**Six-rotor drone for police and fire crews**

**Who and why**
- Crews need a camera, searchlight or loudspeaker over an incident within minutes.
- We build it in small numbers. Dealers demonstrate, sell and repair it, so damage must be repairable away from our works.

**Volume and price**
- 150 a year.
- Works cost up to €7,500 with one battery, for a dealer's price near €16,000.

**Payload**
- 5 kg under the belly, held through manoeuvres of 2.5 g.
- Existing payloads have four M4 screws on a 60 mm square, and need 12 V at 2 A, CAN and Ethernet.
- 450 mm of height under their mounting face.

**Flight**
- Aim at 15 kg ready to fly, without payload.
- Take-off mass under 25 kg, the limit of the European open category.
- 20 minutes of hover with full payload, with 15 % of the charge left.
- Greatest thrust at least 1.8 times the full take-off weight.
- 44.4 V, to suit the crews' chargers.

**Landing**
- Touchdown at 1.5 m/s with full payload, level or on one side, without lasting damage.

**Size**
- At most 2.6 m across the turning propellers, for the marked launch area.
- Packed for the road, the largest piece fits a van shelf 1.7 m long and 1.5 m wide, with 0.9 m of headroom.

**In the field**
- Flies in moderate rain.
- Battery changed by hand in 2 minutes.
- A damaged rotor with its drive replaced by hand in 5 minutes.
- Nobody can rebuild it with a rotor turning the wrong way.

**Shop and suppliers**
- Our own machining and assembly. Regional firms cast, weld, laminate, mould, form, print, cut and bend, and populate circuit boards. Drives and radios come from catalogues.

# The design

**What the aircraft weighs, and what that loads**

The aim is 15 kg without payload. The construction chosen below comes to about 17.2 kg, so I size everything for 22.2 kg at take-off, or 218 N. Each rotor then carries 36 N in hover, and the thrust target asks for 218 × 1.8 / 6 = 65 N. The payload plate sees 5 × 9.81 × 2.5 = 123 N, taken as 125 N. A touchdown brings 22.2 × 1.5² / 2 = 25 J. Landing on one side is worse than level, and I take 560 N on one foot for it.

**Propellers for a 2.6 m launch area**

Six rotors on a circle stand as far from each other as from the centre. With 760 mm propellers at 800 mm, neighbouring tips clear by 40 mm and the span is 2 × (800 + 380) = 2,360 mm. Propellers of 33 inches (838 mm) would just fit, at 2,594 mm, but leave nothing of the limit and lengthen every arm by 78 mm. At 24 inches the hover current rises from 48 to about 60 A, and 22 Ah × 0.85 lasts 19 minutes: too short.

**Turning them without gears**

A rotor needs about 1.2 N m at 2,270 rpm in hover, or 285 W. At 80 % efficiency six draw 48 A from 44.4 V. Thrust grows with speed squared, so 3,200 rpm gives 72 N for about 2.4 N m. A flat outrunner of 100 rpm/V gives 0.095 N m per ampere: 1.6 N m continuously at 17 A, and 2.5 N m at the controller's limit of 27 A. That needs no reducer. Two 15 × 28 × 7 bearings carry the thrust. Three rotors turn each way, so their torques cancel.

**Arms that come off rather than fold**

Folding arms would also shorten the load, but each hinge needs a latch that carries the arm's bending, its leads flex at every fold, and a damaged drive stays on the aircraft. I make each arm plug in, complete with motor, controller and propeller.

A spigot enters a socket on two 45.5 mm lands about 22 mm apart. Full thrust puts 72 N × 0.42 m = 30 N m there, or 1.4 kN on each land. Both halves are 7075, turned and milled. Two keys set the rotor upright. They stand at ±40° for anticlockwise rotors and ±55° for clockwise ones, so an arm enters only sockets of its own hand. They engage 25 mm before home, ahead of the electrical plug. A collar with an M80 × 1.5 thread draws the joint shut by hand, and an O-ring brakes it.

**Straight tubes inside moulded shells**

Laminated shells could carry the loads in their skin and would be lighter. But body, arms and pods make 13 shells an aircraft, 1,950 a year, each laid up by hand. I expect that to break the price, and injection moulds for so large a body don't pay at 150 a year. I rotomould the shells in PA6 with 1.5 mm walls, as closed, rounded hollows that are milled open afterwards. They are only fairings.

Bought carbon tubes take the flight loads. A 35 × 33 mm boom runs straight through each curved arm. At its hub it sees 72 × 369 / 883 = 30 MPa. A 50 × 48 mm root tube continues inward and is clamped at 136 and 188 mm from the centre, between a 1.5 mm frame plate and a 2 mm deck. At the outer clamp it sees 72 × 609 / 1,849 = 24 MPa. Such tubes bear several hundred MPa in bending, so strength is ample; stiffness is the concern, as the check says.

The frame's plates and clamps are laser-cut 6061, which needs no tools of its own. Twelve 7075 pillars tie the frame to a 3 mm belly plate, also 7075, because the legs load both hard.

**Legs that straddle the payload**

Four separate legs would each need a root fitting for 560 N × 0.541 m = 303 N m. I join left and right in one bent hoop, so that in a level landing the two moments balance in the tube. The hoops are 6061, 35 × 1.5 mm, bent soft and aged afterwards. Measured to the nearest pillars, the stress is 560 × 541 / 1,268 = 239 MPa, against a yield of 276. A 1 mm wall is softer and draws only about 467 N, but reaches 286 MPa and yields.

Straight carbon skids join the hoops through turned nylon feet. The payload plate hangs on four wire-rope isolators, with its face 538 mm above the ground.

**Battery on top, under a hinged lid**

Under the belly, the pack would take the payload's place. On the deck it is lifted straight out. Two straps hold the 12-cell, 22 Ah pack between lined stops, and its anti-spark plug is the isolator. The lid is vacuum-formed ASA, which lets the satellite receivers under it see the sky. Loose screws would get lost in the field, so a captive thumb screw locks it. A webbing stay stops it at 105°, short of the rear rotors.

**Current, air and rain**

Leads run inside root tubes and booms. An arm draws at most 23 A through 30 A contacts, and all six 136 A through a 150 A fuse. With that fuse alone, a short in one arm would cut power to all, so each outlet of the power board has its own of 30 A. At a fifth of the main one's rating it clears first, and it plugs in, so that a dealer can change it. The payload socket has eight contacts: two for 12 V, two for CAN and four for Ethernet.

A foam gasket seals the lid and O-rings seal the couplings. The pods stay open: air enters through slots in their sloping floors, passes the speed controller and leaves under a spun cap that turns with the motor and sheds rain. The slots also drain the pod.

**Putting it together, and taking it apart**

The body is bonded on the belly plate. Power board and avionics go in from above, then the frame, followed by hoops, skids and root tubes. The deck closes the frame. Each arm is finished on the bench, where its motor is set level before the boom clamps are tightened. Propellers, battery and lid come last. In service, four and a half turns of a collar free an arm, two screws open a pod's floor, and the avionics are reached through the deck.

**Check against the brief**

- **Payload:** screw pattern met, with four M4 nuts on a 60 mm square. Supplies met: 12 V at 2 A from the power board's second regulator, and CAN and Ethernet at the same socket. The 2.5 g load is to be tested. Height is met: 538 mm standing, and by estimate still over 480 mm at the bottom of a hard landing, with legs and isolators at full stretch.
- **15 kg ready to fly:** missed, at about 17.2 kg. Nylon shells and aluminium hoops are the price of avoiding laminate. Question to the buyer: may 17.2 kg stand, since I expect laminate to break the price?
- **Under 25 kg:** met, at about 22.2 kg.
- **Hover:** 22 × 0.85 × 60 / 48 = 23 minutes; to be tested.
- **Thrust:** 6 × 72 / 218 = 1.98 times the weight; to be tested.
- **44.4 V:** met, 12 cells × 3.7 V.
- **Touchdown:** to be tested. The hoops have 15 % in hand. The belly plate may reach 480 of its 503 MPa by estimate, and the hoops may creep round in their clamps, so both are inspected after a hard landing. Before release the hoops also need a lock against turning that doesn't weaken them where they bend, proved in the same test. Still to be worked out are its load, when a skid catches while the aircraft drifts, and its place on the tube. The pull on the leg clamps' M3 screws isn't settled either: if the two clamps on one side took the whole moment, 560 × 493 / 34 = 8.1 kN would hang on two screws that together yield at about 4.5 kN. How far the other clamps relieve them has to be worked out before release; if too little, the screws and clamps must grow.
- **Span:** met, 2,360 mm.
- **Packed size:** met with the arms off, at 1,496 × 1,335 × 783 mm.
- **Rain, battery change and rotor change:** to be tested.
- **Wrong rotation:** met by the keys for arms changed whole. Inside an arm, a controller set to reverse or two crossed leads would turn the rotor the wrong way. So all controllers, spares too, are locked to one direction, and each motor's three leads are potted into the keyed controller plug in the order for its hand, which makes two kinds of motor in stock. Missed for repairs inside an arm all the same: they can still fit a motor or a propeller of the other hand, so a spin check must follow them. Before release, both must be made to fit only on arms of their own hand. How to key them is still to be worked out, and the motor plate with them, since it clamps on a plain tube and suits either hand. Nor do the keys sort colours: a red nose arm fits two other sockets of its hand, so the crew must place it by eye.
- **Repair by dealers:** met for arms and landing gear, which unscrew and are exchanged. Not shown for the body, which is bonded to the belly plate and six sockets: a way to patch or replace it outside our works has to be worked out.
- **Cost:** not costed. Before release, suppliers' prices and our own hours have to be added up against €7,500, with laminated shells priced beside the nylon ones. Rotomoulded shells, laser-cut plates and straight bought tubes serve it.

Two other weak spots remain. The arms' own frequencies, estimated at 17 to 29 Hz, lie just below the rotors' 33 Hz in empty hover. Propellers are therefore bought balanced, the autopilot's filter is set to follow rotor speed, and the first airframe needs a tap test that includes the legs. And a short in one arm can still cut power to all, if the pack's own protection trips before the outlet's fuse. In flight that drops the aircraft: before release, the pack's short-circuit current, which the fuse must be able to break, and the delay of its protection have to be worked out with its supplier, and a shorted outlet on a full pack has to prove that only the fuse clears. Five rotors of alternate hands can't hold the heading, so the autopilot is set to let the aircraft turn while it brings it down, and such a landing has to be tested. The model still lacks three changes due before release: the second kind of motor and the potted leads in its parts list, the hoops' lock against turning, and motors and propellers that fit only on arms of their own hand.

design.py (build123d, millimetres) builds the pieces and their assembly, and ends with product, the parts list, where each made piece names the folder of its shop programs. Its other words: bodies: what moves as one, the first standing still; joins: how the copies of a body hold; joints: a tree, each at 0 in the pose drawn; after: joints that move first; holds_by: the pair that keeps a setting, or hand, or load; cables: drawn only; order: each copy with the way it comes from, and how far; show: about six seconds of the product at work; comes_out: pulls right out; slings: cloth or cord fast to two bodies; carries: the load of its use; yearly: how many are made in a year; spec: the ratings, loads, sizes and flows of such a product; drives: what moves each axis; tools: tool points with their payload; balances: it walks, flies, swims or balances. Part 1 of 3:

FILE: design.py
"""Six-rotor industrial drone: a round shell with a hinged lid, six plug-in arms and tube landing gear."""

import functools
import math

from build123d import *


# The airframe's own axes: x to the nose, y to the left. Arms 1 and 2 flank the nose.
NOSE = -60
ARM_ANGLES = [-30 + 60 * k for k in range(6)]
ROTOR_R = 800
BELLY_Z = 564
M3_CLEAR, M4_CLEAR = 3.4, 4.5
M3_SINK = 6.72  # ISO 10642
TAP_SPARE = 0.8  # of drilled hole under a blind thread
BEND_R = 1.5  # inside, on all bent sheet
CLINCH_HOLE, CLINCH_BODY = {3: 4.2, 4: 5.4}, {3: (6.3, 1.5), 4: (7.9, 2)}  # self-clinching nuts give thin sheet its threads
DOWEL_PRESS = 0.03  # holes for ISO 2338 pins are reamed this much under size
RIVET_D, RIVET_HOLE, RIVET_HEAD, RIVET_BULB = 3.2, 3.3, (6.7, 1.3), 4.6  # closed-end blind rivet, ISO 15975
BOND_PLAY = 0.3  # on the diameter of a bonded seat

BODY_R, BODY_H, BODY_WALL = 267, 165, 1.5
BILGE_R = 46
SHOULDER_Z, SHOULDER_LEAN, SHOULDER_R, RIM_EDGE_R = 130, 30, 50, 12
OPENING_R = 210
BEAD_RS, BEAD_W, BEAD_H, BEAD_BLEND = (45, 163), 26, 3, 10  # two rings raised in the floor keep it from warping
STUB_D, STUB_Z, STUB_END, STUB_BLEND = 80, 95, 378, 16
PAYLOAD_SOCKET_D, PAYLOAD_SOCKET_AT, PANEL_PLAY = 16, (100, 0), 0.2  # GX16
BUTTON_D, BUTTON_AT, BUTTON_TRAVEL = 16, (70, -175), 2.5
AERIAL_STUD, AERIAL_D, AERIAL_L, AERIALS = 8, 13, 110, [(70, 175), (-70, 175), (-70, -175)]  # under the belly, in sight of the ground

# Lid, measured from its lower edge
SEAM = 4
LID_R, LID_H, LID_WALL, LID_LEAN, LID_KNEE = 238, 44, 1.2, 10, 35
BAND_W, BAND_H, BAND_PROUD, BAND_KNEE, BAND_FLANK = 110, 4, 1.5, 30, 4
LID_RING_T, LID_RING_PROUD = 2, 0.3
GASKET_R, GASKET_W, GASKET_T = 215, 8, 6  # soft EPDM foam, 5 kPa when squeezed by a third to the seam: 27 N at the catch
COVER_D, COVER_Y, COVER_EDGE, COVER_H, COVER_WALL = 103, 131, 2.5, 6, 1.5
ANTENNA_HOLE, ANTENNA_D, ANTENNA_H = 70, 86, 12

# Catch at the nose: two plates on flats of the body and the lid
CLEVIS_AT = (255.2, 148)
TONGUE_AT, TONGUE_LEAN = (232, 24.5), 20
CATCH_W, CATCH_L, CATCH_T, CATCH_CORNER = 40, 26, 2, 4
CATCH_HOLES = (28, 15)
TONGUE_W, TONGUE_T, EYE_D, EYE_H = 6, 5, 10, 8.5
EYE_HOLE, EYE_SINK = 6, 7.4  # the wide eye takes up the scatter of lid and body
LUG_T, LUG_GAP, CATCH_BLEND = 5, 8, 5.5
PIN_D, PIN_PITCH, PIN_THREAD_L, PIN_SHANK_D, PIN_HEAD_D, PIN_HEAD_L = 4, 0.7, 3.2, 3.1, 10, 8
PIN_SHOULDER_D, PIN_SHOULDER_L, PIN_RING_CORD = 4.5, 1.2, 1.5  # O-ring 4.5 x 1.5
BACKING_T = 4

# Hinge in the seam at the tail; a webbing stay stops the lid short of the rear rotors, which it would reach at 135 degrees
HINGE_X, HINGE_L, HINGE_LEAF, HINGE_KNUCKLE, HINGE_PIN = -251, 40, 30, 6, 3  # butt hinge 40 x 60 x 2
HINGE_HOLES = [(23, -12), (23, 12)]
HINGE_PIN_HOLE, LID_SWING = 3.1, 105
STAY_W, STAY_T, STAY_FOLD, STAY_Y, STAY_DECK_X, STAY_LID_X = 12, 0.8, 2, 116, -98, -100
STAY_EYE, STAY_BAR = (30, 30, 2), (5, 2.5, 2.5)

# Arm coupling, measured outward from the start of its thread
COUPLING_R, THREAD_D, THREAD_PITCH, THREAD_L = 379, 80, 1.5, 7.5
FIT_D, FIT_PLAY, SPIGOT_NOSE, NOSE_BORE, FRONT_LAND, REAR_LAND, WAIST_D = 45.5, 0.05, -27.5, 41, 6, -5, 44.5  # H8/f7
JOINT_Z, FLANGE_D, FLANGE_T, CUP_D = 12.5, 77.5, 2.5, 74
SLEEVE_L, WEB_Z, WEB_FLOOR, POCKET_R, POCKET_W, POCKET_END = 38, (-6, 4), 1.5, 30.5, 12, 17
SEAL, SEAL_ROOT, SEAL_Z, SEAL_GROOVE = (43, 1.5), 43.1, 1.5, 2  # O-ring, squeezed by a fifth and greased
BRAKE, BRAKE_SEAT = (69, 2), (73.4, 1.7)  # O-ring, squeezed by 15 % between flange and collar
KEY_D, KEY_L, KEY_Z, KEY_R, KEYWAY_W, KEYWAY_R, KEYWAY_END, KEYWAY_FLARE = 3, 16, -2.5, 21.7, 3.2, 21.5, -2, (7, 5)
KEY_ANGLES, COUNTER_KEY_ANGLES = (40, -40), (55, -55)  # from the top; an arm enters only a socket of its own hand
CARRIER_W, CARRIER_T, CARRIER_PLAY, LOBE_D, LOBE_R, SOCKET_LIP_T = 17, 2.5, 0.2, 12, 15.5, 1
PLUG_BODY, PLUG_FLANGE, PLUG_FLANGE_T, PLUG_SCREWS, PLUG_BACK = (11, 20), (14, 37), 2.5, 29, 14
PLINTH_D, NOSE_BORE_END, SPIGOT_END = 52, 14.5, 56
COLLAR_D, COLLAR_BORE, COLLAR_LIP_D, COLLAR_NOSE_D = 90, 88, 70, 77
COLLAR_BACK, COLLAR_FACE, COLLAR_END, COLLAR_THREAD = -9, 18, 21, (1, 7)

# Arm, measured from the collar's end: straight, an arc, straight again; diameters by the length along it
ARM_STRAIGHT, ARM_BEND_R, ARM_SLOPE, ARM_REACH, ARM_WALL = 50, 750, 13, 106, 1.5
ARM_L = ARM_STRAIGHT + ARM_BEND_R * math.radians(ARM_SLOPE) + ARM_REACH
ARM_ROOT_D, ARM_TIP_D = 69, 53
ARM_ROWS = [(18, ARM_ROOT_D), (38, 68.8), (70, 67), (105, 64), (150, 60.2), (200, 56.6), (245, 54.2), (280, 53.2), (305, ARM_TIP_D)]
ARM_STEP_L, ARM_EDGE = 14, 3

# Boom: a straight carbon tube inside the curved arm, measured along it from where it crosses the axis of the arm's root
BOOM_D, BOOM_WALL, BOOM_SLOPE, BOOM_CROSS, BOOM_SPAN = 35, 1, 8, 36, (-45, 380)
BOOM_HUB_WALL, BOOM_HUB, BOOM_CLAMPS = 1.2, (-37, -5), (342, 374)

# Pod and rotor, measured up from the level of the arm's root
POD_TOP, POD_FLOOR_Z, FLOOR_SLOPE, POD_WALL, MOTOR_Z = 130, 25, 17, 1.5, 107
POD_ROWS = [(57, POD_TOP), (58.5, MOTOR_Z), (62, 71), (64, 36), (65, 0)]
NECK_BLEND, NECK_BORE, NECK_BORE_L, NECK_SPARE = 10, 51.3, 16, 10
POD_EDGE, MOTOR_HOLE, FLOOR_HOLE = 4, 102, 121
MOTOR_PLATE_END, MOTOR_PLATE_W, MOTOR_PLATE_T, AIR_HOLE_D, AIR_HOLE_X = 30, 49, 3, 14, 17.5
WEB_T, WEB_FOOT, WEB_BLEND, WEB_WINDOW, WEB_WINDOW_H, WEB_TAP = 2.5, (9, 14), 6.5, (22, 35), 33, 7
BRACKET_X, BRACKET_W, BRACKET_FOOT_W, BRACKET_T, BRACKET_TOP, BRACKET_FOOT = 33, 44, 16, 1.5, 14, 50
BRACKET_SCREWS, FLOOR_SCREWS = [(24, -17), (24, 17)], [(-8, 0), (21, 0)]
POD_FLOOR_D, POD_FLOOR_T = 124, 0.6
ESC_SIZE, ESC_Z, ESC_SCREWS = (18, 38, 66), 76, 24
ESC_PLUG, ESC_PLUG_NOSE, ESC_PLUG_AT, ESC_PLUG_PITCH = (12, 22, 9), (8, 19, 6), (7, -20), 7
MOTOR_D, MOTOR_H, MOTOR_BOLT_R, MOTOR_BELL_Z = 87, 33, 20, (7, 27)  # outrunner 8108
STATOR_D, STATOR_Z, STATOR_SLOTS, MAGNETS = 81, (12, 20), 36, 42
BEARING_SIZE, BEARING_Z = (15, 28, 7), (3, 16)  # 6902
CAP_D, CAP_T, CAP_FLAT_D, CAP_CONE, CAP_H, CAP_BEND = 122, 0.6, 34, 2.5, 12.5, 2
PILOT_D, PILOT_HOLE, PROP_SCREWS = 8, 8.1, 18
HUB_T, DISC_D, DISC_T = 8, 27, 4
# Blade of a 30 x 10.5 propeller: radius, leading edge, trailing edge, height of mid-chord, thickness, thickness at the edges, blade angle
BLADE = [(60, 16, -16, HUB_T / 2, HUB_T, HUB_T, 0), (68, 19.5, -16.3, 4.1, 7.5, 6, 1), (80, 28, -17.5, 4.6, 6.4, 3.2, 3.5), (95, 35.5, -19.3, 5.2, 5.4, 1.8, 5.5),
         (115, 40.5, -21.4, 5.8, 4.8, 1.2, 7), (150, 43, -23.2, 6.2, 4.5, 1, 8), (185, 41.3, -23.5, 6.3, 4.2, 1, 8.5), (220, 37.3, -23, 6.3, 3.8, 1, 8.5),
         (260, 31.8, -22, 6.3, 3.4, 1, 8.5), (300, 26.2, -20.7, 6.3, 3, 1, 8), (340, 20.8, -19, 6.3, 2.4, 1, 7), (364, 17.8, -17.6, 6.3, 2.1, 1, 6.5),
         (374, 16.6, -15.8, 6.3, 1.9, 1, 6.5), (380, 16, -11.5, 6.3, 1.8, 1, 6.5)]
BLADE_STEP = 5

# Centre frame, measured from the belly: six carbon tubes clamped between two plates, on pillars over the belly plate
TUBE_D, TUBE_WALL, TUBE_L = 50, 1, 250
ROOT_CLAMPS, ROOT_BAND, ROOT_EAR, ROOT_EAR_SCREWS, ROOT_SEAT, ROOT_TAP = (136, 188), 5, 14, 60, 34, 7
PILLAR_L, PILLAR_HOLE, FRAME_T, DECK_T, FRAME_BAR, FRAME_CORNER = 65, 7, 1.5, 2, 10, 2
WALL_BRACKET_T, WALL_BRACKET_W = 1, 36
STRAP_SLOT, STAY_SLOT = (31, 5, 1.5), (3, 15, 1)
BATTERY, PAD, PAD_X, STRAP_W, STRAP_T, STRAP_X = (206, 182, 64), (15, 176, 2), 92.5, 25, 1.2, 55
STOP_PLAY, STOP_W, STOP_T, STOP_H, STOP_FLARE, STOP_FOOT, STOP_RIVETS = 0.5, 60, 1.5, 20, (5, 9), 18, [(117, -20), (117, 20)]
MAIN_AT, MAIN_BODY, MAIN_SCREWS = (-134, 0), (14, 30), 42
FUSE, FUSE_AT, FUSE_STUDS, FUSE_SCREWS = (30, 52, 22), (-171, 23), 30, 24
SERVICE, SERVICE_AT = (12, 20, 8), (171, -18)
BOARD_FLATS, BOARD_T, BOARD_Z = 140, 1.6, 10
POSTS, POST_L, POST_FLATS, POST_THREAD = (68, 118), 30, 5.5, 6
OUTLET_R, OUTLET_PITCH, INLET_AT, AVIONICS_PLUG, PAYLOAD_PLUG = 60, 7.2, (-62, 8), (15, -50), (22, 47)
OUTLET_FUSE, OUTLET_FUSE_R, OUTLET_FUSE_PITCH = (7, 16, 18), 40, 10  # with its holder, inboard of each outlet
TRAY_L, TRAY_W, TRAY_T = 216, 64, 1.5
MOUNTS, MOUNT_D, MOUNT_H, MOUNT_THREAD = (64, 64), 10, 10, 4
AUTOPILOT, RADIO, RECEIVER, RADIO_X, RECEIVER_X = (85, 50, 16), (40, 60, 16), (26, 47, 14), 84, -90
BUZZER_D, BUZZER_H, BUZZER_AT = 22, 8, (-92, -30)

# Landing gear and payload mount
BELLY_T, BELLY_BAR, PAD_EDGE, DAMPER_HEAD_HOLE = 3, 12, 6, 9
TAB_TIP, TAB_R, TAB_EYE = (158, 177), 7, 5
DAMPER_R, DAMPER_W, DAMPER_H, DAMPER_BAR, DAMPER_ROPE = 128, 14, 20, 5, 1.6
PAYLOAD_T, PAYLOAD_HOLES = 2.5, 60
LEG_D, LEG_WALL, LEG_BEND_R, LEG_X = 35, 1.5, 150, 180
LEG_KNEE, LEG_ANKLE = 330, 222
CLAMP_YS, CLAMP_T, CLAMP_BAND, CLAMP_SCREWS, CLAMP_EDGE, CLAMP_GAP, CLAMP_EAR = (123, 157), 6, 3, 43, 3, 1, 10
SADDLE_H, SADDLE_TAP = 19, 7.5
FOOT_H, FOOT_ROUND, FOOT_PLUG_L, FOOT_BORE = 36, 5, 24, 25
SKID_D, SKID_WALL, SKID_L, SKID_SEAM, SKID_Y, SKID_Z, SKID_PLAY, END_PLUG_T = 25, 1, 1486, 240, 650, 17.5, 0.2, 5
SKID_SLEEVE_D, SKID_SLEEVE = 22.8, (165, 275)

# Worked-out heights and places
ARM_ROOT = COUPLING_R + COLLAR_END
COLLAR_LIP = JOINT_Z + FLANGE_T
ARM_BACK = COLLAR_LIP - COLLAR_END
LID_Z = BODY_H + SEAM + LID_RING_PROUD
ROOT_CLAMP_H = STUB_Z - PILLAR_L - FRAME_T
DECK_Z = STUB_Z + ROOT_CLAMP_H
DECK_TOP = DECK_Z + DECK_T
BATTERY_Z = DECK_TOP + PAD[2]
TRAY_Z = BOARD_Z + BOARD_T + POST_L
AUTOPILOT_PLATE_Z = TRAY_Z + TRAY_T + MOUNT_H
PAYLOAD_Z = -BELLY_T - DAMPER_H - PAYLOAD_T
LEG_Z = BELLY_Z - BELLY_T - SADDLE_H
MOTOR_PLATE_Z = MOTOR_Z - MOTOR_PLATE_T
UP = (Align.CENTER, Align.CENTER, Align.MIN)
DOWN = (Align.CENTER, Align.CENTER, Align.MAX)
FLIP = Rot(180, 0, 0)


def tan(degrees):
    return math.tan(math.radians(degrees))


def turned_by(degrees, x, y=0):
    """The point (x, y), turned about the origin."""
    c, s = math.cos(math.radians(degrees)), math.sin(math.radians(degrees))
    return (x * c - y * s, x * s + y * c)


def corners(length, width):
    return [(sx * length / 2, sy * width / 2) for sx in (1, -1) for sy in (1, -1)]


def leaning(x, z, degrees):
    """A plane through (x, 0, z) that faces +x, raised by the angle; its own x runs across."""
    along, up = turned_by(degrees, 1)
    return Plane((x, 0, z), x_dir=(0, 1, 0), z_dir=(along, 0, up))


def arm_station(length):
    """The plane across the arm at that length from its root."""
    angle = min(max(math.degrees((length - ARM_STRAIGHT) / ARM_BEND_R), 0), ARM_SLOPE)
    beyond = max(length - (ARM_L - ARM_REACH), 0)
    x, z = turned_by(angle, beyond, -ARM_BEND_R)
    return leaning(min(length, ARM_STRAIGHT) + x, ARM_BEND_R + z, angle)


CLEVIS_FLAT = leaning(*CLEVIS_AT, SHOULDER_LEAN)  # on the body
TONGUE_FLAT = leaning(*TONGUE_AT, TONGUE_LEAN)  # on the lid
NECK = leaning(arm_station(ARM_L).origin.X + ARM_ROOT - ROTOR_R, arm_station(ARM_L).origin.Z, ARM_SLOPE)
POD_FLOOR = Plane(Location((0, 0, POD_FLOOR_Z), (0, -FLOOR_SLOPE, 0)))
CATCH_SCREWS = corners(*CATCH_HOLES)
HINGE_SCREWS = [(HINGE_X + x, y) for x, y in HINGE_HOLES]
FRAME_SCREWS = [turned_by(angle, r, side * ROOT_SEAT / 2) for angle in ARM_ANGLES for r in ROOT_CLAMPS for side in (1, -1)]
PILLAR_TRIO = [turned_by(ARM_ANGLES[1], ROOT_CLAMPS[n], side * ROOT_SEAT / 2) for n, side in ((0, 1), (1, 1), (1, -1))]  # three lie by each leg
PILLARS = [(sx * x, sy * y) for sx, sy in corners(2, 2) for x, y in PILLAR_TRIO]
FREE_SEATS = [point for point in FRAME_SCREWS if all(math.dist(point, pillar) > 1 for pillar in PILLARS)]  # where no pillar holds a saddle
DAMPERS = [turned_by(45 + 90 * k, DAMPER_R) for k in range(4)]
CLAMPS = [(x, side * y) for x in (LEG_X, -LEG_X) for side in (1, -1) for y in CLAMP_YS]
CLAMP_HOLES = [(x + side * CLAMP_SCREWS / 2, y) for x, y in CLAMPS for side in (1, -1)]
MOTOR_BOLTS = [turned_by(45 + 90 * k, MOTOR_BOLT_R) for k in range(4)]
PROP_HOLES = [(PROP_SCREWS / 2, 0), (-PROP_SCREWS / 2, 0)]
PLUG_HOLES = [(0, PLUG_SCREWS / 2), (0, -PLUG_SCREWS / 2)]
MAIN_HOLES = [(0, MAIN_SCREWS / 2), (0, -MAIN_SCREWS / 2)]
FUSE_HOLES = [(0, FUSE_SCREWS / 2), (0, -FUSE_SCREWS / 2)]
FLOOR_HOLES = [*[(point, PILLAR_HOLE) for point in PILLARS + corners(*POSTS)], *[(point, DAMPER_HEAD_HOLE) for point in DAMPERS], (BUZZER_AT, M4_CLEAR),
               (PAYLOAD_SOCKET_AT, PAYLOAD_SOCKET_D + PANEL_PLAY), (BUTTON_AT, BUTTON_D + PANEL_PLAY), *[(point, AERIAL_STUD + PANEL_PLAY) for point in AERIALS]]


def radial(degrees, r, z):
    """A place on a round piece that looks outward from its z axis."""
    return Rot(0, 0, degrees) * Location((r, 0, z), (0, 90, 0))


def upright(plane):
    """The frame of a plane across an arm, with x up."""
    return Plane(plane.origin, x_dir=plane.y_dir, z_dir=plane.z_dir).location


COUPLING = upright(leaning(COUPLING_R, STUB_Z, 0))  # on a spoke of the body
BOOM_IN_ARM = upright(leaning(BOOM_CROSS, 0, BOOM_SLOPE))
BOOM_IN_SPIGOT = Location((0, 0, COLLAR_END + BOOM_CROSS), (0, BOOM_SLOPE, 0))
BOOM = Pos(ARM_ROOT - ROTOR_R, 0, 0) * BOOM_IN_ARM  # as the pod sees it


def both_sides(points):
    return [*points, *[(-x, -y) for x, y in points]]


def rounded_polygon(points):
    """A face through (x, y) or (x, y, corner radius)."""
    with BuildSketch() as face:
        Polygon(*[point[:2] for point in points], align=None)
        for x, y, radius in [point for point in points if len(point) == 3]:
            fillet(face.vertices().sort_by_distance((x, y, 0))[0], radius)
    return face.sketch


def bent_section(path, thickness, radius=BEND_R):
    """The edge of a strip that is bent along a centre line."""
    ways = [(Vector(b) - Vector(a)).normalized() for a, b in zip(path, path[1:])]
    sides = {1: [], -1: []}
    for point, before, after in zip(path, [ways[0], *ways], [*ways, ways[-1]]):
        mitre = Vector(0, 0, 1).cross(before + after) / (1 + before.dot(after))
        turn = before.cross(after).Z
        for side, outline in sides.items():
            corner = Vector(point) + mitre * side * thickness / 2
            outline.append((corner.X, corner.Y) if abs(turn) < 1e-9 else (corner.X, corner.Y, radius + thickness * (side * turn < 0)))
    return rounded_polygon(sides[-1] + sides[1][::-1])


def bars(pairs, width):
    """Round-ended strips between pairs of points."""
    return [SlotCenterPoint((Vector(start) + end) / 2, end, width, mode=Mode.PRIVATE) for start, end in pairs]


def turned(profile):
    """A solid about z from (diameter, z) corners."""
    with BuildPart() as solid:
        with BuildSketch(Plane.XZ):
            Polygon(*[(d / 2, z) for d, z in profile], align=None)
        revolve(axis=Axis.Z)
    return solid.part


def ring_groove(root, z, width, deep=5):
    return turned([(root, z - width / 2), (root + 2 * deep, z - width / 2), (root + 2 * deep, z + width / 2), (root, z + width / 2)])


# ---------------------------------------------------------------- body and lid

@functools.cache
def body_form(inset=0, reach=STUB_END):
    """The closed shell with its stubs and the flat for the catch, set in by the wall for its hollow."""
    knee, edge = SHOULDER_Z - inset * tan(SHOULDER_LEAN / 2), BODY_H - inset
    beads = [point for r in BEAD_RS for point in ((r - BEAD_W / 2, inset, BEAD_BLEND - inset), (r, BEAD_H + inset, BEAD_BLEND + inset),
                                                  (r + BEAD_W / 2, inset, BEAD_BLEND - inset))]
    with BuildPart() as form:
        with BuildSketch(Plane.XZ):
            add(rounded_polygon([(0, inset), *beads, (BODY_R - inset, inset, BILGE_R - inset), (BODY_R - inset, knee, SHOULDER_R - inset),
                                 (BODY_R - inset - (edge - knee) * tan(SHOULDER_LEAN), edge, RIM_EDGE_R - inset), (0, edge)]))
        revolve(axis=Axis.Z)
        with BuildSketch(*[Plane(Rot(0, 0, angle) * leaning(OPENING_R, STUB_Z, 0).location) for angle in ARM_ANGLES]):
            Circle(STUB_D / 2 - inset)
        extrude(amount=reach - OPENING_R)
        fillet(form.edges().filter_by(GeomType.BSPLINE), STUB_BLEND + inset)
        with Locations(CLEVIS_FLAT.offset(-inset)):
            Box(2 * CATCH_W, 3 * CATCH_L, 5, align=UP, mode=Mode.SUBTRACT)
    return form.part


def make_body():
    """Bonded on the belly plate, whose pillars rise through its floor, and on the six sockets."""
    with BuildPart() as body:
        add(body_form())
        add(body_form(BODY_WALL, STUB_END + 1), mode=Mode.SUBTRACT)
        with BuildSketch(Plane.XY.offset(BODY_H)):
            Circle(OPENING_R)
            with Locations(*HINGE_SCREWS):
                Circle(M3_CLEAR / 2)
        extrude(amount=2 * BODY_WALL, both=True, mode=Mode.SUBTRACT)
        with BuildSketch():
            for point, d in FLOOR_HOLES:
                with Locations(point):
                    Circle(d / 2)
        extrude(amount=2 * BODY_WALL, both=True, mode=Mode.SUBTRACT)
        with BuildSketch(CLEVIS_FLAT):
            with Locations(*CATCH_SCREWS):
                Circle(M3_CLEAR / 2)
        extrude(amount=2 * BODY_WALL, both=True, mode=Mode.SUBTRACT)
    return body.part


@functools.cache
def lid_form(inset=0, below=0):
    """The dome with its raised band and the flat for the catch; it runs on below its edge if asked."""
    def dome(radius, height, knee):
        radius, height = radius - inset / math.cos(math.radians(LID_LEAN)), height - inset
        with BuildPart() as solid:
            with BuildSketch(Plane.XZ):
                add(rounded_polygon([(0, -below), (radius + below * tan(LID_LEAN), -below), (radius - height * tan(LID_LEAN), height, knee - inset), (0, height)]))
            revolve(axis=Axis.Z)
        return solid.part

    crest, foot = BAND_W / 2 - inset, BAND_W / 2 + BAND_FLANK - inset
    with BuildPart() as form:
        add(dome(LID_R + BAND_PROUD, LID_H + BAND_H, BAND_KNEE))
        with BuildSketch(Plane.YZ):
            Polygon((0, -below - 1), (foot + BAND_FLANK, -below - 1), (foot, LID_H - 2), (crest - 1, LID_H + BAND_H + 2), (0, LID_H + BAND_H + 2), align=None)
            mirror(about=Plane.YZ)
        extrude(amount=2 * LID_R, both=True, mode=Mode.INTERSECT)
        add(dome(LID_R, LID_H, LID_KNEE))
        with Locations(TONGUE_FLAT.offset(-inset)):
            Box(3 * CATCH_W, 3 * CATCH_L, 8, align=UP, mode=Mode.SUBTRACT)
    return form.part


def make_lid():
    with BuildPart() as lid:
        add(lid_form())
        add(lid_form(LID_WALL, 1), mode=Mode.SUBTRACT)
        with Locations((0, COVER_Y, LID_H), (0, -COVER_Y, LID_H)):
            Cylinder(ANTENNA_HOLE / 2, 4 * LID_WALL, mode=Mode.SUBTRACT)
        with BuildSketch(TONGUE_FLAT):
            with Locations(*CATCH_SCREWS):
                Circle(M3_CLEAR / 2)
        extrude(amount=2 * LID_WALL, both=True, mode=Mode.SUBTRACT)
    return lid.part


def make_lid_ring():
    """Follows the lid's wall all round, into the band at hinge and catch too."""
    radius = LID_R - LID_WALL - (LID_RING_T - LID_RING_PROUD) * tan(LID_LEAN) - 0.1
    with BuildPart() as ring:
        with BuildSketch():
            Circle(radius + BAND_PROUD)
            Rectangle(3 * LID_R, BAND_W + 4 * BAND_FLANK - 2 * LID_WALL - 2, mode=Mode.INTERSECT)
            Circle(radius)
            Circle(OPENING_R, mode=Mode.SUBTRACT)
            with Locations(*HINGE_SCREWS):
                Circle(M3_CLEAR / 2, mode=Mode.SUBTRACT)
        extrude(amount=LID_RING_T)
    return ring.part


def make_gasket():
    with BuildPart() as gasket:
        with BuildSketch():
            Circle(GASKET_R + GASKET_W / 2)
            Circle(GASKET_R - GASKET_W / 2, mode=Mode.SUBTRACT)
        extrude(amount=GASKET_T)
    return gasket.part


def make_antenna_cover():
    """A low dome; the ring under it centres it in the lid's hole."""
    r, ring = COVER_D / 2, ANTENNA_HOLE / 2 - 0.3
    with BuildPart() as cover:
        for inset, mode in ((0, Mode.ADD), (COVER_WALL, Mode.SUBTRACT)):
            with BuildPart(mode=mode):
                with BuildSketch(Plane.XZ):
                    with BuildLine():
                        TangentArc((0, COVER_H - inset), (r - inset, COVER_EDGE - inset), tangent=(1, 0))
                        Polyline((r - inset, COVER_EDGE - inset), (r - inset, 0), (0, 0), (0, COVER_H - inset))
                    make_face()
                revolve(axis=Axis.Z)
        fillet(cover.edges().filter_by(GeomType.CIRCLE).filter_by(lambda e: abs(e.radius - r) < 0.01).sort_by(Axis.Z)[-1], COVER_WALL)
        add(turned([(2 * ring, -0.8), (2 * ring, COVER_H - 2.4), (2 * ring - 2, COVER_H - 2.4), (2 * ring - 2, -0.8)]))
    return cover.part


EYE_RISE = (EYE_HOLE - PIN_D) / 2 - 0.1  # the gasket lifts the shut lid off its seat
EYE_ON_BODY = CLEVIS_FLAT.from_local_coords((0, 0, EYE_H)) + Vector(0, 0, EYE_RISE)
EYE = TONGUE_FLAT.to_local_coords(EYE_ON_BODY - Vector(0, 0, LID_Z))  # as the tongue sees it


CATCH_FOOT = CATCH_L / 2 - 3.5  # where the flank of tongue or lug would meet the plate
SEAT_CORNER = 1.6


def catch_section(ridge):
    """A plate of the catch, seen from its side, with the corners of what stands on it."""
    half = CATCH_L / 2
    return rounded_polygon([(-half, 0), (half, 0), (half, CATCH_T), (CATCH_FOOT, CATCH_T, CATCH_BLEND), *ridge])


def tongue_section():
    crest, half = EYE.Z - 2, TONGUE_T / 2
    with BuildSketch() as side:
        add(catch_section([(1, crest + half, 17), (EYE.Y, EYE.Z + half), (EYE.Y, EYE.Z - half), (-CATCH_L / 2, crest - half + 0.5, CATCH_BLEND)]))
        with Locations((EYE.Y, EYE.Z)):
            Circle(EYE_D / 2)
        fillet(side.vertices().filter_by_position(Axis.X, EYE.Y + 1, EYE.Y + EYE_D / 2), CATCH_BLEND)
    return side.sketch


def lug_section():
    return catch_section([(0, EYE_H + EYE_D + 1, EYE_D / 2 + 0.5), (-CATCH_FOOT, CATCH_T, CATCH_BLEND), (-CATCH_L / 2, CATCH_T)])


def catch_plate(side, width):
    with BuildPart() as plate:
        with BuildSketch():
            RectangleRounded(CATCH_W, CATCH_L, CATCH_CORNER)
            with Locations(*CATCH_SCREWS):
                Circle(M3_CLEAR / 2, mode=Mode.SUBTRACT)
        extrude(amount=CATCH_T)
        with BuildSketch(Plane.YZ):
            add(side)
        extrude(amount=width / 2, both=True)
    return plate.part


def make_catch_tongue():
    with BuildPart() as tongue:
        add(catch_plate(tongue_section(), TONGUE_W))
        with Locations(Location(EYE + Vector(TONGUE_W / 2, 0, 0), (0, 90, 0))):
            CounterSinkHole(EYE_HOLE / 2, EYE_SINK / 2, 2 * TONGUE_W, counter_sink_angle=90)
    return tongue.part


def clevis_gap():
    """Seen from above: open toward the lid, and shut by the seat."""
    return rounded_polygon([(-LUG_GAP / 2, -EYE_D / 2, SEAT_CORNER), (LUG_GAP / 2, -EYE_D / 2, SEAT_CORNER), (LUG_GAP / 2, CATCH_L, SEAT_CORNER),
                            (-LUG_GAP / 2, CATCH_L, SEAT_CORNER)])


def make_catch_clevis():
    """Pressed on the seat between the lugs, the eye is in line with the pin. Both lugs are tapped: the pin's tip is screwed into the far one
    to lock the lid, and back into the near one, where it stays while the lid is open."""
    with BuildPart() as clevis:
        add(catch_plate(lug_section(), LUG_GAP + 2 * LUG_T))
        with BuildSketch(Plane.XY.offset(CATCH_T)):
            add(clevis_gap())
        extrude(amount=EYE_H + EYE_D, mode=Mode.SUBTRACT)
        with Locations(Location((0, 0, EYE_H), (0, 90, 0))):
            Hole(PIN_D / 2)
    return clevis.part


PIN_L = LUG_T + LUG_GAP + PIN_THREAD_L
PIN_PROFILE = [(PIN_D - 1, -PIN_L), (PIN_D, 0.5 - PIN_L), (PIN_D, PIN_THREAD_L - PIN_L), (PIN_SHANK_D, PIN_THREAD_L - PIN_L), (PIN_SHANK_D, 0), (PIN_SHOULDER_D, 0),
               (PIN_SHOULDER_D, PIN_SHOULDER_L), (PIN_HEAD_D, PIN_SHOULDER_L), (PIN_HEAD_D, PIN_HEAD_L - 0.5), (PIN_HEAD_D - 1, PIN_HEAD_L)]


def make_catch_pin():
    """A captive thumb screw. Its head squeezes an O-ring on the lug, so that it doesn't shake loose."""
    return turned([(0, -PIN_L), *PIN_PROFILE, (0, PIN_HEAD_L)])


def make_backing_plate():
    with BuildPart() as plate:
        with BuildSketch():
            RectangleRounded(CATCH_HOLES[0] + 9, CATCH_HOLES[1] + 8, CATCH_CORNER)
            with Locations(*CATCH_SCREWS):
                Circle(3 / 2, mode=Mode.SUBTRACT)
        extrude(amount=BACKING_T)
    return plate.part


# ---------------------------------------------------------------- centre frame

def half_clamp(d, screws, band, ear, hole=M3_CLEAR, back=None):
    """Lies flat, the tube's axis at its origin and the slit along x; the screws pass through its ears along y. It may have a flat back of that width and height."""
    with BuildPart() as clamp:
        with BuildSketch():
            Circle(d / 2 + band)
            Rectangle(screws + 2 * CLAMP_EDGE, 2 * ear)
            if back:
                Rectangle(2 * screws, 2 * back[1], mode=Mode.INTERSECT)
                Rectangle(back[0] + 2 * CLAMP_EDGE, 2 * back[1])
            Circle(d / 2, mode=Mode.SUBTRACT)
            with Locations((0, -CLAMP_GAP / 2)):
                Rectangle(2 * screws, d, align=(Align.CENTER, Align.MIN), mode=Mode.SUBTRACT)
        extrude(amount=CLAMP_T / 2, both=True)
        if hole:
            with Locations(*edge_holes(screws, -ear, 1)):
                Hole(hole / 2)
    return clamp.part


def edge_holes(span, y, way):
    """Two places on a clamp's edge, for holes that run along +y (1) or -y (-1)."""
    return [Location((side * span / 2, y, 0), (way * 90, 0, 0)) for side in (1, -1)]


def tapped_blind(piece, places, depth):
    """The piece with a blind thread M3 at each place."""
    with BuildPart() as tapped:
        add(piece)
        with Locations(*places):
            Hole(3 / 2, depth)
            Hole(2.5 / 2, depth + TAP_SPARE)
    return tapped.part


def root_half(hole):
    half = half_clamp(TUBE_D, ROOT_EAR_SCREWS, ROOT_BAND, ROOT_EAR, hole, (ROOT_SEAT, ROOT_CLAMP_H))
    return tapped_blind(half, edge_holes(ROOT_SEAT, -ROOT_CLAMP_H, 1), ROOT_TAP)


def make_root_saddle():
    """Two stand on the frame plate under each root tube; their ears are tapped."""
    return tapped_blind(root_half(None), edge_holes(ROOT_EAR_SCREWS, -CLAMP_GAP / 2, -1), ROOT_TAP)


def make_root_clamp():
    """Drawn down on its saddle with 1 N m; the slit stays open. The deck is screwed to its back, so that deck and frame plate take the arm's bending."""
    return root_half(M3_CLEAR)


# The screws of the inner and the outer clamps on each side of the bay at the nose
BAY_NODES = [[(x, y), (x, -y)] for x, y in [turned_by(ARM_ANGLES[1], r, -ROOT_SEAT / 2) for r in ROOT_CLAMPS]]


def frame_ring(braces=()):
    """A frame under each pair of clamps, and two bars across each bay."""
    inner, outer = [[turned_by(ARM_ANGLES[1], r, side * ROOT_SEAT / 2) for side in (1, -1)] for r in ROOT_CLAMPS]
    with BuildSketch() as ring:
        with PolarLocations(0, len(ARM_ANGLES)):
            add(bars([inner, outer, *zip(inner, outer), *BAY_NODES, *braces], FRAME_BAR))
    return ring.sketch


def make_frame_plate():
    """Lies on the pillars, under the saddles; in flight it is in tension."""
    with BuildPart() as plate:
        with BuildSketch() as ring:
            add(frame_ring())
            fillet([corner for window in ring.face().inner_wires() for corner in window.vertices()], FRAME_CORNER)
            with Locations(*FRAME_SCREWS):
                Circle(M3_CLEAR / 2, mode=Mode.SUBTRACT)
        extrude(amount=FRAME_T)
    return plate.part


WALL_BRACKET_PATH = [(203, BODY_WALL + 0.6), (221, BODY_WALL + 0.6), (264, BILGE_R), (264, 112), (234.5, BODY_H - BODY_WALL - 0.6),
                     (OPENING_R + 3, BODY_H - BODY_WALL - 0.6)]


def make_wall_bracket():
    """Backs the hinge, and ties the rim under it to the floor."""
    with BuildPart() as bracket:
        with BuildSketch(Plane.XZ):
            add(bent_section(WALL_BRACKET_PATH, WALL_BRACKET_T))
        extrude(amount=WALL_BRACKET_W / 2, both=True)
        for a, b in zip(WALL_BRACKET_PATH[1:4], WALL_BRACKET_PATH[2:5]):
            with BuildSketch(leaning((a[0] + b[0]) / 2, (a[1] + b[1]) / 2, math.degrees(math.atan2(a[0] - b[0], b[1] - a[1])))):
                RectangleRounded(WALL_BRACKET_W - 12, math.dist(a, b) - 16, 3)
            extrude(amount=WALL_BRACKET_T, both=True, mode=Mode.SUBTRACT)
        with Locations(*[(-x, y, BODY_H) for x, y in HINGE_SCREWS]):
            Hole(M3_CLEAR / 2, 5)
    return bracket.part


STRAP_SLOTS = corners(2 * STRAP_X, BATTERY[1] + STRAP_SLOT[1])
STAY_SLOTS = [(STAY_DECK_X + side * (STAY_BAR[0] + STAY_SLOT[0]) / 2, STAY_Y) for side in (1, -1)]
# Length, width and middle of the lands under the pads, the stops, the main socket and the stay
DECK_LANDS = [*[(PAD[0] + 2, BATTERY[1] + 2, x, y) for x, y in both_sides([(PAD_X, 0)])], *[(26, STOP_W - 4, x, y) for x, y in both_sides([(111, 0)])],
              (MAIN_BODY[0], MAIN_SCREWS + 24, *MAIN_AT), (22, 50, STAY_DECK_X, STAY_Y - 4)]
STRAP_LAND = [(33, 126), (33, 85), (95, 85), (75, 102), (41, 102), (41, 121)]


def make_deck():
    """The upper plate of the frame, braced in each bay. It carries the battery, and the avionics are reached through its middle."""
    inner, outer = BAY_NODES
    with BuildPart() as deck:
        with BuildSketch() as truss:
            add(frame_ring([(node, (outer[0][0], 0)) for node in inner]))
            for length, width, x, y in DECK_LANDS:
                with Locations((x, y)):
                    Rectangle(length, width)
            for sx, sy in corners(2, 2):
                Polygon(*[(sx * x, sy * y) for x, y in STRAP_LAND[::round(sx * sy)]], align=None)
            add([Face(wire) for wire in truss.face().inner_wires() if Face(wire).area < FRAME_BAR ** 2])
            fillet([corner for window in truss.face().inner_wires() for corner in window.vertices()], FRAME_CORNER)
            for points, slot in ((STRAP_SLOTS, STRAP_SLOT), (STAY_SLOTS, STAY_SLOT)):
                with Locations(*points):
                    RectangleRounded(*slot, mode=Mode.SUBTRACT)
            for points, d in ((FRAME_SCREWS, M3_CLEAR), (both_sides(STOP_RIVETS), RIVET_HOLE), ([Vector(MAIN_AT) + point for point in MAIN_HOLES], CLINCH_HOLE[3]),
                              ([Vector(FUSE_AT) + point for point in FUSE_HOLES], M3_CLEAR)):
                with Locations(*points):
                    Circle(d / 2, mode=Mode.SUBTRACT)
        extrude(amount=DECK_T)
    return deck.part


STOP_X = BATTERY[0] / 2 + STOP_PLAY + PAD[2] + STOP_T / 2
STOP_PATH = [(STOP_X + STOP_FOOT, STOP_T / 2), (STOP_X, STOP_T / 2), (STOP_X, STOP_H), (STOP_X + STOP_FLARE[0], STOP_H + STOP_FLARE[1])]


def make_battery_stop():
    """One at each end of the pack; the flare leads it in."""
    with BuildPart() as stop:
        with BuildSketch(Plane.XZ):
            add(bent_section(STOP_PATH, STOP_T))
        extrude(amount=STOP_W / 2, both=True)
        with Locations(*STOP_RIVETS):
            Hole(RIVET_HOLE / 2)
    return stop.part


def make_battery_pad():
    """Keeps the pack from sliding, and off the deck's edges."""
    with BuildPart() as pad:
        with BuildSketch():
            RectangleRounded(*PAD[:2], 5)
        extrude(amount=PAD[2])
    return pad.part


def make_stop_pad():
    """Lines a stop, so that the pack's skin meets no metal."""
    with BuildPart() as pad:
        with BuildSketch():
            RectangleRounded(STOP_W, PAD[0], 3)
        extrude(amount=PAD[2])
    return pad.part


BOARD_OUTLINE = [turned_by(angle + 30, BOARD_FLATS / math.sqrt(3)) for angle in ARM_ANGLES]
BOARD_HOLE, INLET_HOLE, OUTLET_HOLE = 3.2, 4.4, 2.7


def make_power_board():
    with BuildPart() as board:
        with BuildSketch():
            Polygon(*BOARD_OUTLINE, align=None)
            with Locations(*corners(*POSTS)):
                Circle(BOARD_HOLE / 2, mode=Mode.SUBTRACT)
            with Locations(*[(INLET_AT[0], side * INLET_AT[1]) for side in (1, -1)]):
                Circle(INLET_HOLE / 2, mode=Mode.SUBTRACT)
            with Locations(*[turned_by(angle, r, side * pitch / 2) for angle in ARM_ANGLES for side in (1, -1)
                             for r, pitch in ((OUTLET_R, OUTLET_PITCH), (OUTLET_FUSE_R, OUTLET_FUSE_PITCH))]):
                Circle(OUTLET_HOLE / 2, mode=Mode.SUBTRACT)
        extrude(amount=BOARD_T)
    return board.part


def make_tray():
    with BuildPart() as tray:
        with BuildSketch():
            RectangleRounded(TRAY_L, TRAY_W - 20, 6)
            with GridLocations(POSTS[0] - 1, 0, 2, 1):
                SlotCenterToCenter(POSTS[1], 16, rotation=90)
            RectangleRounded(POSTS[0] - 20, TRAY_W - 36, 5, mode=Mode.SUBTRACT)
            with Locations((RADIO_X, 0)):
                RectangleRounded(14, TRAY_W - 40, 4, mode=Mode.SUBTRACT)
            with Locations(*corners(*POSTS), *corners(*MOUNTS)):
                Circle(M3_CLEAR / 2, mode=Mode.SUBTRACT)
        extrude(amount=TRAY_T)
    return tray.part


def make_autopilot_plate():
    with BuildPart() as plate:
        with BuildSketch():
            RectangleRounded(MOUNTS[0] + 12, MOUNTS[1] + 12, 6)
            RectangleRounded(MOUNTS[0] - 20, AUTOPILOT[1] - 16, 5, mode=Mode.SUBTRACT)
            with Locations(*corners(*MOUNTS)):
                Circle(M3_CLEAR / 2, mode=Mode.SUBTRACT)
        extrude(amount=TRAY_T)
    return plate.part


# ---------------------------------------------------------------- landing gear and payload mount

def make_belly_plate():
    """A pad over each leg's pair of clamps, with a tab to lash the aircraft by, and struts to the pillars, the damper and the power board."""
    (inner, middle, outer), post = PILLAR_TRIO, corners(*POSTS)[0]
    (x0, x1), (y0, y1) = [LEG_X + side * (CLAMP_SCREWS / 2 + PAD_EDGE) for side in (-1, 1)], (CLAMP_YS[0] - PAD_EDGE, CLAMP_YS[1] + PAD_EDGE)
    with BuildPart() as plate:
        with BuildSketch():
            add(rounded_polygon([(middle[0], middle[1] - BELLY_BAR / 2), (outer[0], y0 - BELLY_BAR), (x1, y0, PAD_EDGE), (x1, y1, PAD_EDGE),
                                 (TAB_TIP[0] - TAB_R, TAB_TIP[1] + 2 * TAB_R, TAB_R), (x0, y1), (middle[0] - BELLY_BAR / 2, middle[1])]))
            add(bars([(post, DAMPERS[0]), (DAMPERS[0], inner), (inner, middle), (outer, (outer[0], y0))], BELLY_BAR))
            add(bars([(post, (0, post[1])), (post, (post[0], 0))], FRAME_BAR))
            with Locations(DAMPERS[0]):
                Circle(DAMPER_W / 2 + 1)
                Circle(M4_CLEAR / 2, mode=Mode.SUBTRACT)
            with Locations((LEG_X + PAD_EDGE / 2, sum(CLAMP_YS) / 2)):
                RectangleRounded(CLAMP_SCREWS - 10, CLAMP_YS[1] - CLAMP_YS[0] - 2 * PAD_EDGE, PAD_EDGE, mode=Mode.SUBTRACT)
            with Locations(TAB_TIP):
                Circle(TAB_EYE / 2, mode=Mode.SUBTRACT)
            mirror(about=Plane.XZ)
            mirror(about=Plane.YZ)
            for points, d in ((PILLARS, M3_CLEAR), (corners(*POSTS), 3)):
                with Locations(*points):
                    Circle(d / 2, mode=Mode.SUBTRACT)
        extrude(amount=BELLY_T)
        with Locations(*[(x, y, BELLY_T) for x, y in CLAMP_HOLES]):
            CounterSinkHole(M3_CLEAR / 2, M3_SINK / 2, counter_sink_angle=90)
    return plate.part

def make_payload_plate():
    with BuildPart() as plate:
        with BuildSketch():
            add(rounded_polygon([point for k in range(4) for point in ((*turned_by(45 + 90 * k, DAMPER_R + 8, -8), 6), (*turned_by(45 + 90 * k, DAMPER_R + 8, 8), 6),
                                                                       (*turned_by(90 + 90 * k, 30), 20))]))
            Circle(PAYLOAD_HOLES / 3, mode=Mode.SUBTRACT)
            with PolarLocations(82, 4, 45):
                SlotOverall(60, 9, mode=Mode.SUBTRACT)
            with Locations(*DAMPERS):
                Circle(M4_CLEAR / 2, mode=Mode.SUBTRACT)
            with Locations(*corners(PAYLOAD_HOLES, PAYLOAD_HOLES)):
                Circle(CLINCH_HOLE[4] / 2, mode=Mode.SUBTRACT)
        extrude(amount=PAYLOAD_T)
    return plate.part


LEG_HALF = [(LEG_KNEE, LEG_Z), (SKID_Y, LEG_ANKLE), (SKID_Y, FOOT_H)]
LEG_PATH = [*[(-y, z) for y, z in LEG_HALF[::-1]], *LEG_HALF]


def make_leg():
    """A hoop: a left and a right leg in one length of tube."""
    with BuildPart() as leg:
        with BuildLine(Plane.XZ):
            FilletPolyline(*LEG_PATH, radius=LEG_BEND_R)
        with BuildSketch(leaning(*LEG_PATH[0], 90)):
            Circle(LEG_D / 2)
            Circle(LEG_D / 2 - LEG_WALL, mode=Mode.SUBTRACT)
        sweep()
    return leg.part


def make_tube_clamp():
    """A strap for a tube of 35, under a leg's saddle or a motor plate; the screws get 0.5 N m, and the slit stays open."""
    return half_clamp(LEG_D, CLAMP_SCREWS, CLAMP_BAND, CLAMP_EAR)


def make_leg_saddle():
    """Its flat back is screwed under the belly plate, and the clamp is screwed to its ears."""
    ends = edge_holes(CLAMP_SCREWS, -CLAMP_GAP / 2, -1) + edge_holes(CLAMP_SCREWS, -SADDLE_H, 1)
    return tapped_blind(half_clamp(LEG_D, CLAMP_SCREWS, 0, SADDLE_H, hole=None), ends, SADDLE_TAP)


FOOT_TOP = FOOT_H + FOOT_PLUG_L
FOOT_PLUG_D = LEG_D - 2 * LEG_WALL - BOND_PLAY
FOOT_PLUG = [(LEG_D, FOOT_H), (FOOT_PLUG_D, FOOT_H), (FOOT_PLUG_D, FOOT_TOP - 1), (FOOT_PLUG_D - 2, FOOT_TOP)]
FOOT_BORE_TIP = FOOT_H + 5


def make_foot():
    """The tee at the end of a leg: it is bonded into the leg, and the skid is bonded in its cross hole."""
    with BuildPart() as foot:
        add(turned([(0, 0), (LEG_D, 0), *FOOT_PLUG, (FOOT_BORE, FOOT_TOP), (FOOT_BORE, FOOT_BORE_TIP + FOOT_BORE / 2 / tan(59)), (0, FOOT_BORE_TIP)]))
        fillet(foot.faces().sort_by(Axis.Z)[0].edges(), FOOT_ROUND)
        with Locations(Location((0, 0, SKID_Z), (0, 90, 0))):
            Hole((SKID_D + SKID_PLAY) / 2)
    return foot.part


# ---------------------------------------------------------------- arm coupling

SOCKET_SEAT = SOCKET_LIP_T - SLEEVE_L
SLEEVE_D, RIM_D = TUBE_D - 2 * TUBE_WALL - BOND_PLAY, STUB_D - 2 * BODY_WALL - BOND_PLAY
SOCKET_SLEEVE = [(SLEEVE_D - 1, -SLEEVE_L), (SLEEVE_D, 0.5 - SLEEVE_L), (SLEEVE_D, WEB_Z[0]), (RIM_D - 1, WEB_Z[0]), (RIM_D, WEB_Z[0] + 0.5), (RIM_D, 0),
                 (THREAD_D - 2, 0), (THREAD_D, 1)]
SOCKET_NOSE = [(FLANGE_D - 0.6, JOINT_Z), (FLANGE_D, JOINT_Z - 0.3), (FLANGE_D, THREAD_L), (THREAD_D, THREAD_L - 1.25)]
SOCKET_BORE = [(CUP_D, JOINT_Z), (CUP_D, WEB_Z[1]), (FIT_D + 1, WEB_Z[1]), (FIT_D, WEB_Z[1] - 1), (FIT_D, SOCKET_SEAT + CARRIER_T), (NOSE_BORE, SOCKET_SEAT + CARRIER_T)]
LOBES = [(0, LOBE_R), (0, -LOBE_R)]


def web_pockets(key_angles):
    """Three arcs that lighten the socket's web; they leave a rib for each key, and one below."""
    key = key_angles[0]
    with BuildSketch() as pockets:
        for start, end in ((-key, key), (key, 180), (180, 360 - key)):
            SlotArc(CenterArc((0, 0), POCKET_R, start + POCKET_END, end - start - 2 * POCKET_END, mode=Mode.PRIVATE), POCKET_W)
    return pockets.sketch


def socket(key_angles):
    """Bonded into a root tube and the stub round it. The collar screws on its M80 x 1.5, two keys stand in its bore, and two pockets clock the plug's carrier."""
    with BuildPart() as piece:
        add(turned([*SOCKET_SLEEVE, *SOCKET_NOSE[::-1], *SOCKET_BORE, (NOSE_BORE, -SLEEVE_L)]))
        with BuildSketch(Plane.XY.offset(WEB_Z[0] + WEB_FLOOR)):
            add(web_pockets(key_angles))
        extrude(amount=WEB_Z[1] - WEB_Z[0], mode=Mode.SUBTRACT)
        with Locations(*[(x, y, SOCKET_SEAT) for x, y in LOBES]):
            Cylinder(LOBE_D / 2, CARRIER_T, align=UP, mode=Mode.SUBTRACT)
        with Locations(*[radial(angle, RIM_D / 2, KEY_Z) for angle in key_angles]):
            Hole((KEY_D - DOWEL_PRESS) / 2, KEY_L + 2)
    return piece.part


def make_socket():
    return socket(KEY_ANGLES)


def make_counter_socket():
    return socket(COUNTER_KEY_ANGLES)


LAND_D, BOOM_SEAT_D = FIT_D - FIT_PLAY, BOOM_D + BOND_PLAY
BOOM_HUB_D = BOOM_SEAT_D + 2 * BOOM_HUB_WALL
SPIGOT_TAIL = [(PLINTH_D, SPIGOT_END), (PLINTH_D, COLLAR_LIP), (FLANGE_D, COLLAR_LIP)]
SPIGOT_LANDS = [(LAND_D - 0.6, SPIGOT_NOSE), (LAND_D, SPIGOT_NOSE + 1), (LAND_D, JOINT_Z), (FLANGE_D, JOINT_Z)]
SPIGOT_WAIST = (SPIGOT_NOSE + FRONT_LAND, REAR_LAND)
SPIGOT_INSIDE = [(NOSE_BORE, SPIGOT_NOSE), (NOSE_BORE, NOSE_BORE_END)]


def keyway():
    """Seen from outside, x toward the spigot's nose. Its flared mouth catches a key 25 before home, 17 before the plug meets."""
    (wide, deep), mouth = KEYWAY_FLARE, -SPIGOT_NOSE
    with BuildSketch() as way:
        with Locations(((mouth - KEYWAY_END) / 2, 0)):
            SlotCenterToCenter(mouth + KEYWAY_END, KEYWAY_W)
        add(rounded_polygon([(mouth - deep, -KEYWAY_W / 2), (mouth, -wide / 2), (mouth + deep, -wide / 2, 2), (mouth + deep, wide / 2, 2), (mouth, wide / 2),
                             (mouth - deep, KEYWAY_W / 2)]))
    return way.sketch


def spigot(key_angles):
    """The boom is bonded into its slanted hub, and the arm on its plinth. Two lands carry the bending, the seal lies outboard of the keyways,
    and the collar presses the flange on the socket."""
    boom = Plane(BOOM_IN_SPIGOT)
    with BuildPart() as piece:
        add(turned([*SPIGOT_LANDS, *SPIGOT_TAIL[::-1], (0, SPIGOT_END), (0, NOSE_BORE_END), *SPIGOT_INSIDE[::-1]]))
        add(ring_groove(WAIST_D, sum(SPIGOT_WAIST) / 2, SPIGOT_WAIST[1] - SPIGOT_WAIST[0]), mode=Mode.SUBTRACT)
        add(ring_groove(SEAL_ROOT, SEAL_Z, SEAL_GROOVE), mode=Mode.SUBTRACT)
        with BuildSketch(boom.offset(BOOM_HUB[0])):
            Circle(ARM_ROOT_D / 2)
            Circle(BOOM_HUB_D / 2, mode=Mode.SUBTRACT)
        extrude(amount=SPIGOT_END, mode=Mode.SUBTRACT)
        split(bisect_by=boom.offset(BOOM_HUB[1]), keep=Keep.BOTTOM)
        with Locations(boom.offset(BOOM_HUB[1])):
            CounterSinkHole(BOOM_SEAT_D / 2, BOOM_SEAT_D / 2 + 0.4, BOOM_HUB[1] - BOOM_SPAN[0], counter_sink_angle=90)
        with BuildSketch(*[radial(angle, KEYWAY_R, 0) for angle in key_angles]):
            add(keyway())
        extrude(amount=KEY_D, mode=Mode.SUBTRACT)
        with Locations(*[(x, y, SPIGOT_NOSE) for x, y in LOBES]):
            Cylinder(LOBE_D / 2, CARRIER_T, align=UP, mode=Mode.SUBTRACT)
    return piece.part


def make_spigot():
    return spigot(KEY_ANGLES)


def make_counter_spigot():
    return spigot(COUNTER_KEY_ANGLES)


COLLAR_NOSE = [(COLLAR_NOSE_D - 3, COLLAR_END), (COLLAR_NOSE_D, COLLAR_FACE), (COLLAR_D - 3, COLLAR_FACE), (COLLAR_D, COLLAR_FACE - 1.5)]
COLLAR_SKIRT = [(COLLAR_D - 1.4, COLLAR_BACK), (COLLAR_D, COLLAR_BACK + 0.7)]
COLLAR_SEAT = [(BRAKE_SEAT[0], COLLAR_LIP), (BRAKE_SEAT[0], COLLAR_LIP + BRAKE_SEAT[1]), (COLLAR_LIP_D, COLLAR_LIP + BRAKE_SEAT[1])]


def make_collar():
    """Captive on the arm. The O-ring under its lip keeps rain out, and brakes it against working loose."""
    start, end = COLLAR_THREAD
    return turned([*COLLAR_SKIRT, *COLLAR_NOSE[::-1], (COLLAR_LIP_D, COLLAR_END), *COLLAR_SEAT[::-1], (COLLAR_BORE, COLLAR_LIP),
                   (COLLAR_BORE, end), (THREAD_D, end), (THREAD_D, start), (COLLAR_BORE, start), (COLLAR_BORE, COLLAR_BACK)])


def make_plug_carrier():
    """A bar across the bore, clocked by the lobes at its ends; air passes beside it, so that the body breathes through the arms."""
    with BuildPart() as carrier:
        with BuildSketch():
            Circle((NOSE_BORE - CARRIER_PLAY) / 2)
            Rectangle(CARRIER_W, NOSE_BORE, mode=Mode.INTERSECT)
            with Locations(*LOBES):
                Circle((LOBE_D - CARRIER_PLAY) / 2)
            RectangleRounded(PLUG_BODY[0] + 0.4, PLUG_BODY[1] + 0.4, 2, mode=Mode.SUBTRACT)
            with Locations(*PLUG_HOLES):
                Circle(2.5 / 2, mode=Mode.SUBTRACT)
        extrude(amount=CARRIER_T)
    return carrier.part


# ---------------------------------------------------------------- arm, pod and rotor

@functools.cache
def arm_form(inset=0):
    """The closed arm, with a step at its tip for the pod's neck; set in by the wall for its hollow."""
    root, shoulder = arm_station(ARM_BACK + inset), arm_station(ARM_L - inset)
    with BuildPart() as form:
        for length, diameter in [(ARM_BACK + inset, ARM_ROOT_D), *ARM_ROWS, (ARM_L - inset, ARM_TIP_D)]:
            with BuildSketch(arm_station(length)):
                Circle(diameter / 2 - inset)
        loft()
        with BuildSketch(shoulder):
            Circle((NECK_BORE - BOND_PLAY) / 2 - inset)
        extrude(amount=ARM_STEP_L)
        for end in (root, shoulder.offset(ARM_STEP_L)):
            fillet(form.faces().sort_by_distance(end.origin)[0].edges(), ARM_EDGE - inset)
    return form.part


def make_arm():
    """One seamless shell round the boom. Its root is bored for the spigot's plinth, and its tip for the boom."""
    with BuildPart() as arm:
        add(arm_form())
        add(arm_form(ARM_WALL), mode=Mode.SUBTRACT)
        with Locations(arm_station(ARM_BACK)):
            Cylinder((PLINTH_D + BOND_PLAY) / 2, 4 * ARM_WALL, mode=Mode.SUBTRACT)
        with Locations(BOOM_IN_ARM):
            Cylinder(BOOM_SEAT_D / 2, BOOM_SPAN[1], align=UP, mode=Mode.SUBTRACT)
    return arm.part


@functools.cache
def pod_form(inset=0):
    """The closed pod, its neck a little too long; set in by the wall for its hollow."""
    rows, top, neck = [(r - inset, z) for r, z in POD_ROWS], Plane.XY.offset(POD_TOP - inset), NECK.offset(inset - NECK_SPARE)
    with BuildPart() as form:
        with BuildSketch(Plane.XZ):
            with BuildLine():
                Spline(*rows)
                Polyline(rows[-1], (0, rows[-1][1]), (0, POD_TOP), rows[0])
            make_face()
        revolve(axis=Axis.Z)
        with BuildSketch(neck):
            Circle(ARM_TIP_D / 2 - inset)
        extrude(amount=ARM_TIP_D + NECK_SPARE)
        fillet(form.edges(Select.LAST).filter_by(GeomType.BSPLINE).filter_by(lambda e: e.center().X < 0), NECK_BLEND + inset)
        split(bisect_by=top, keep=Keep.BOTTOM)
        split(bisect_by=POD_FLOOR.offset(inset))
        for end in (top, POD_FLOOR.offset(inset), neck):
            fillet(form.faces().sort_by_distance(end.origin)[0].edges(), POD_EDGE - inset)
    return form.part


def make_pod():
    """A fairing, open above for the motor and below for the floor. Its neck is bored to fit the arm's step."""
    with BuildPart() as pod:
        add(pod_form())
        add(pod_form(POD_WALL), mode=Mode.SUBTRACT)
        for end, d in ((Plane.XY.offset(POD_TOP), MOTOR_HOLE), (POD_FLOOR, FLOOR_HOLE)):
            with Locations(end):
                Cylinder(d / 2, 2 * POD_WALL + 2, mode=Mode.SUBTRACT)
        split(bisect_by=NECK)
        with Locations(NECK):
            Cylinder(NECK_BORE / 2, 2 * NECK_BORE_L, mode=Mode.SUBTRACT)
    return pod.part


def on_boom(length, height):
    """The (x, z) of a point so far along the boom and above its axis."""
    point = BOOM * Pos(height, 0, length)
    return (point.position.X, point.position.Z)


def motor_plate_section():
    """Seen from the side: a plate on two webs that stand square to the boom, each with a foot for the clamp's screws."""
    def flank(length, side, top=MOTOR_PLATE_Z, blend=(WEB_BLEND,)):
        web, foot = length + side * WEB_T / 2, length + side * CLAMP_T / 2
        x, z = on_boom(web, 0)
        return [on_boom(foot, CLAMP_GAP / 2), on_boom(foot, WEB_FOOT[0]), (*on_boom(web, WEB_FOOT[1]), WEB_BLEND), (x - (top - z) * tan(BOOM_SLOPE), top, *blend)][::side]

    inner, outer = BOOM_CLAMPS
    return rounded_polygon([(MOTOR_PLATE_END, MOTOR_PLATE_Z), (MOTOR_PLATE_END, MOTOR_Z), *flank(inner, -1, MOTOR_Z, ()), *flank(inner, 1),
                            *flank(outer, -1), *flank(outer, 1)])


def web_window():
    """Seen along the boom, x upward."""
    with BuildSketch() as window:
        with Locations((WEB_WINDOW_H, 0)):
            RectangleRounded(*WEB_WINDOW, WEB_BLEND)
    return window.sketch
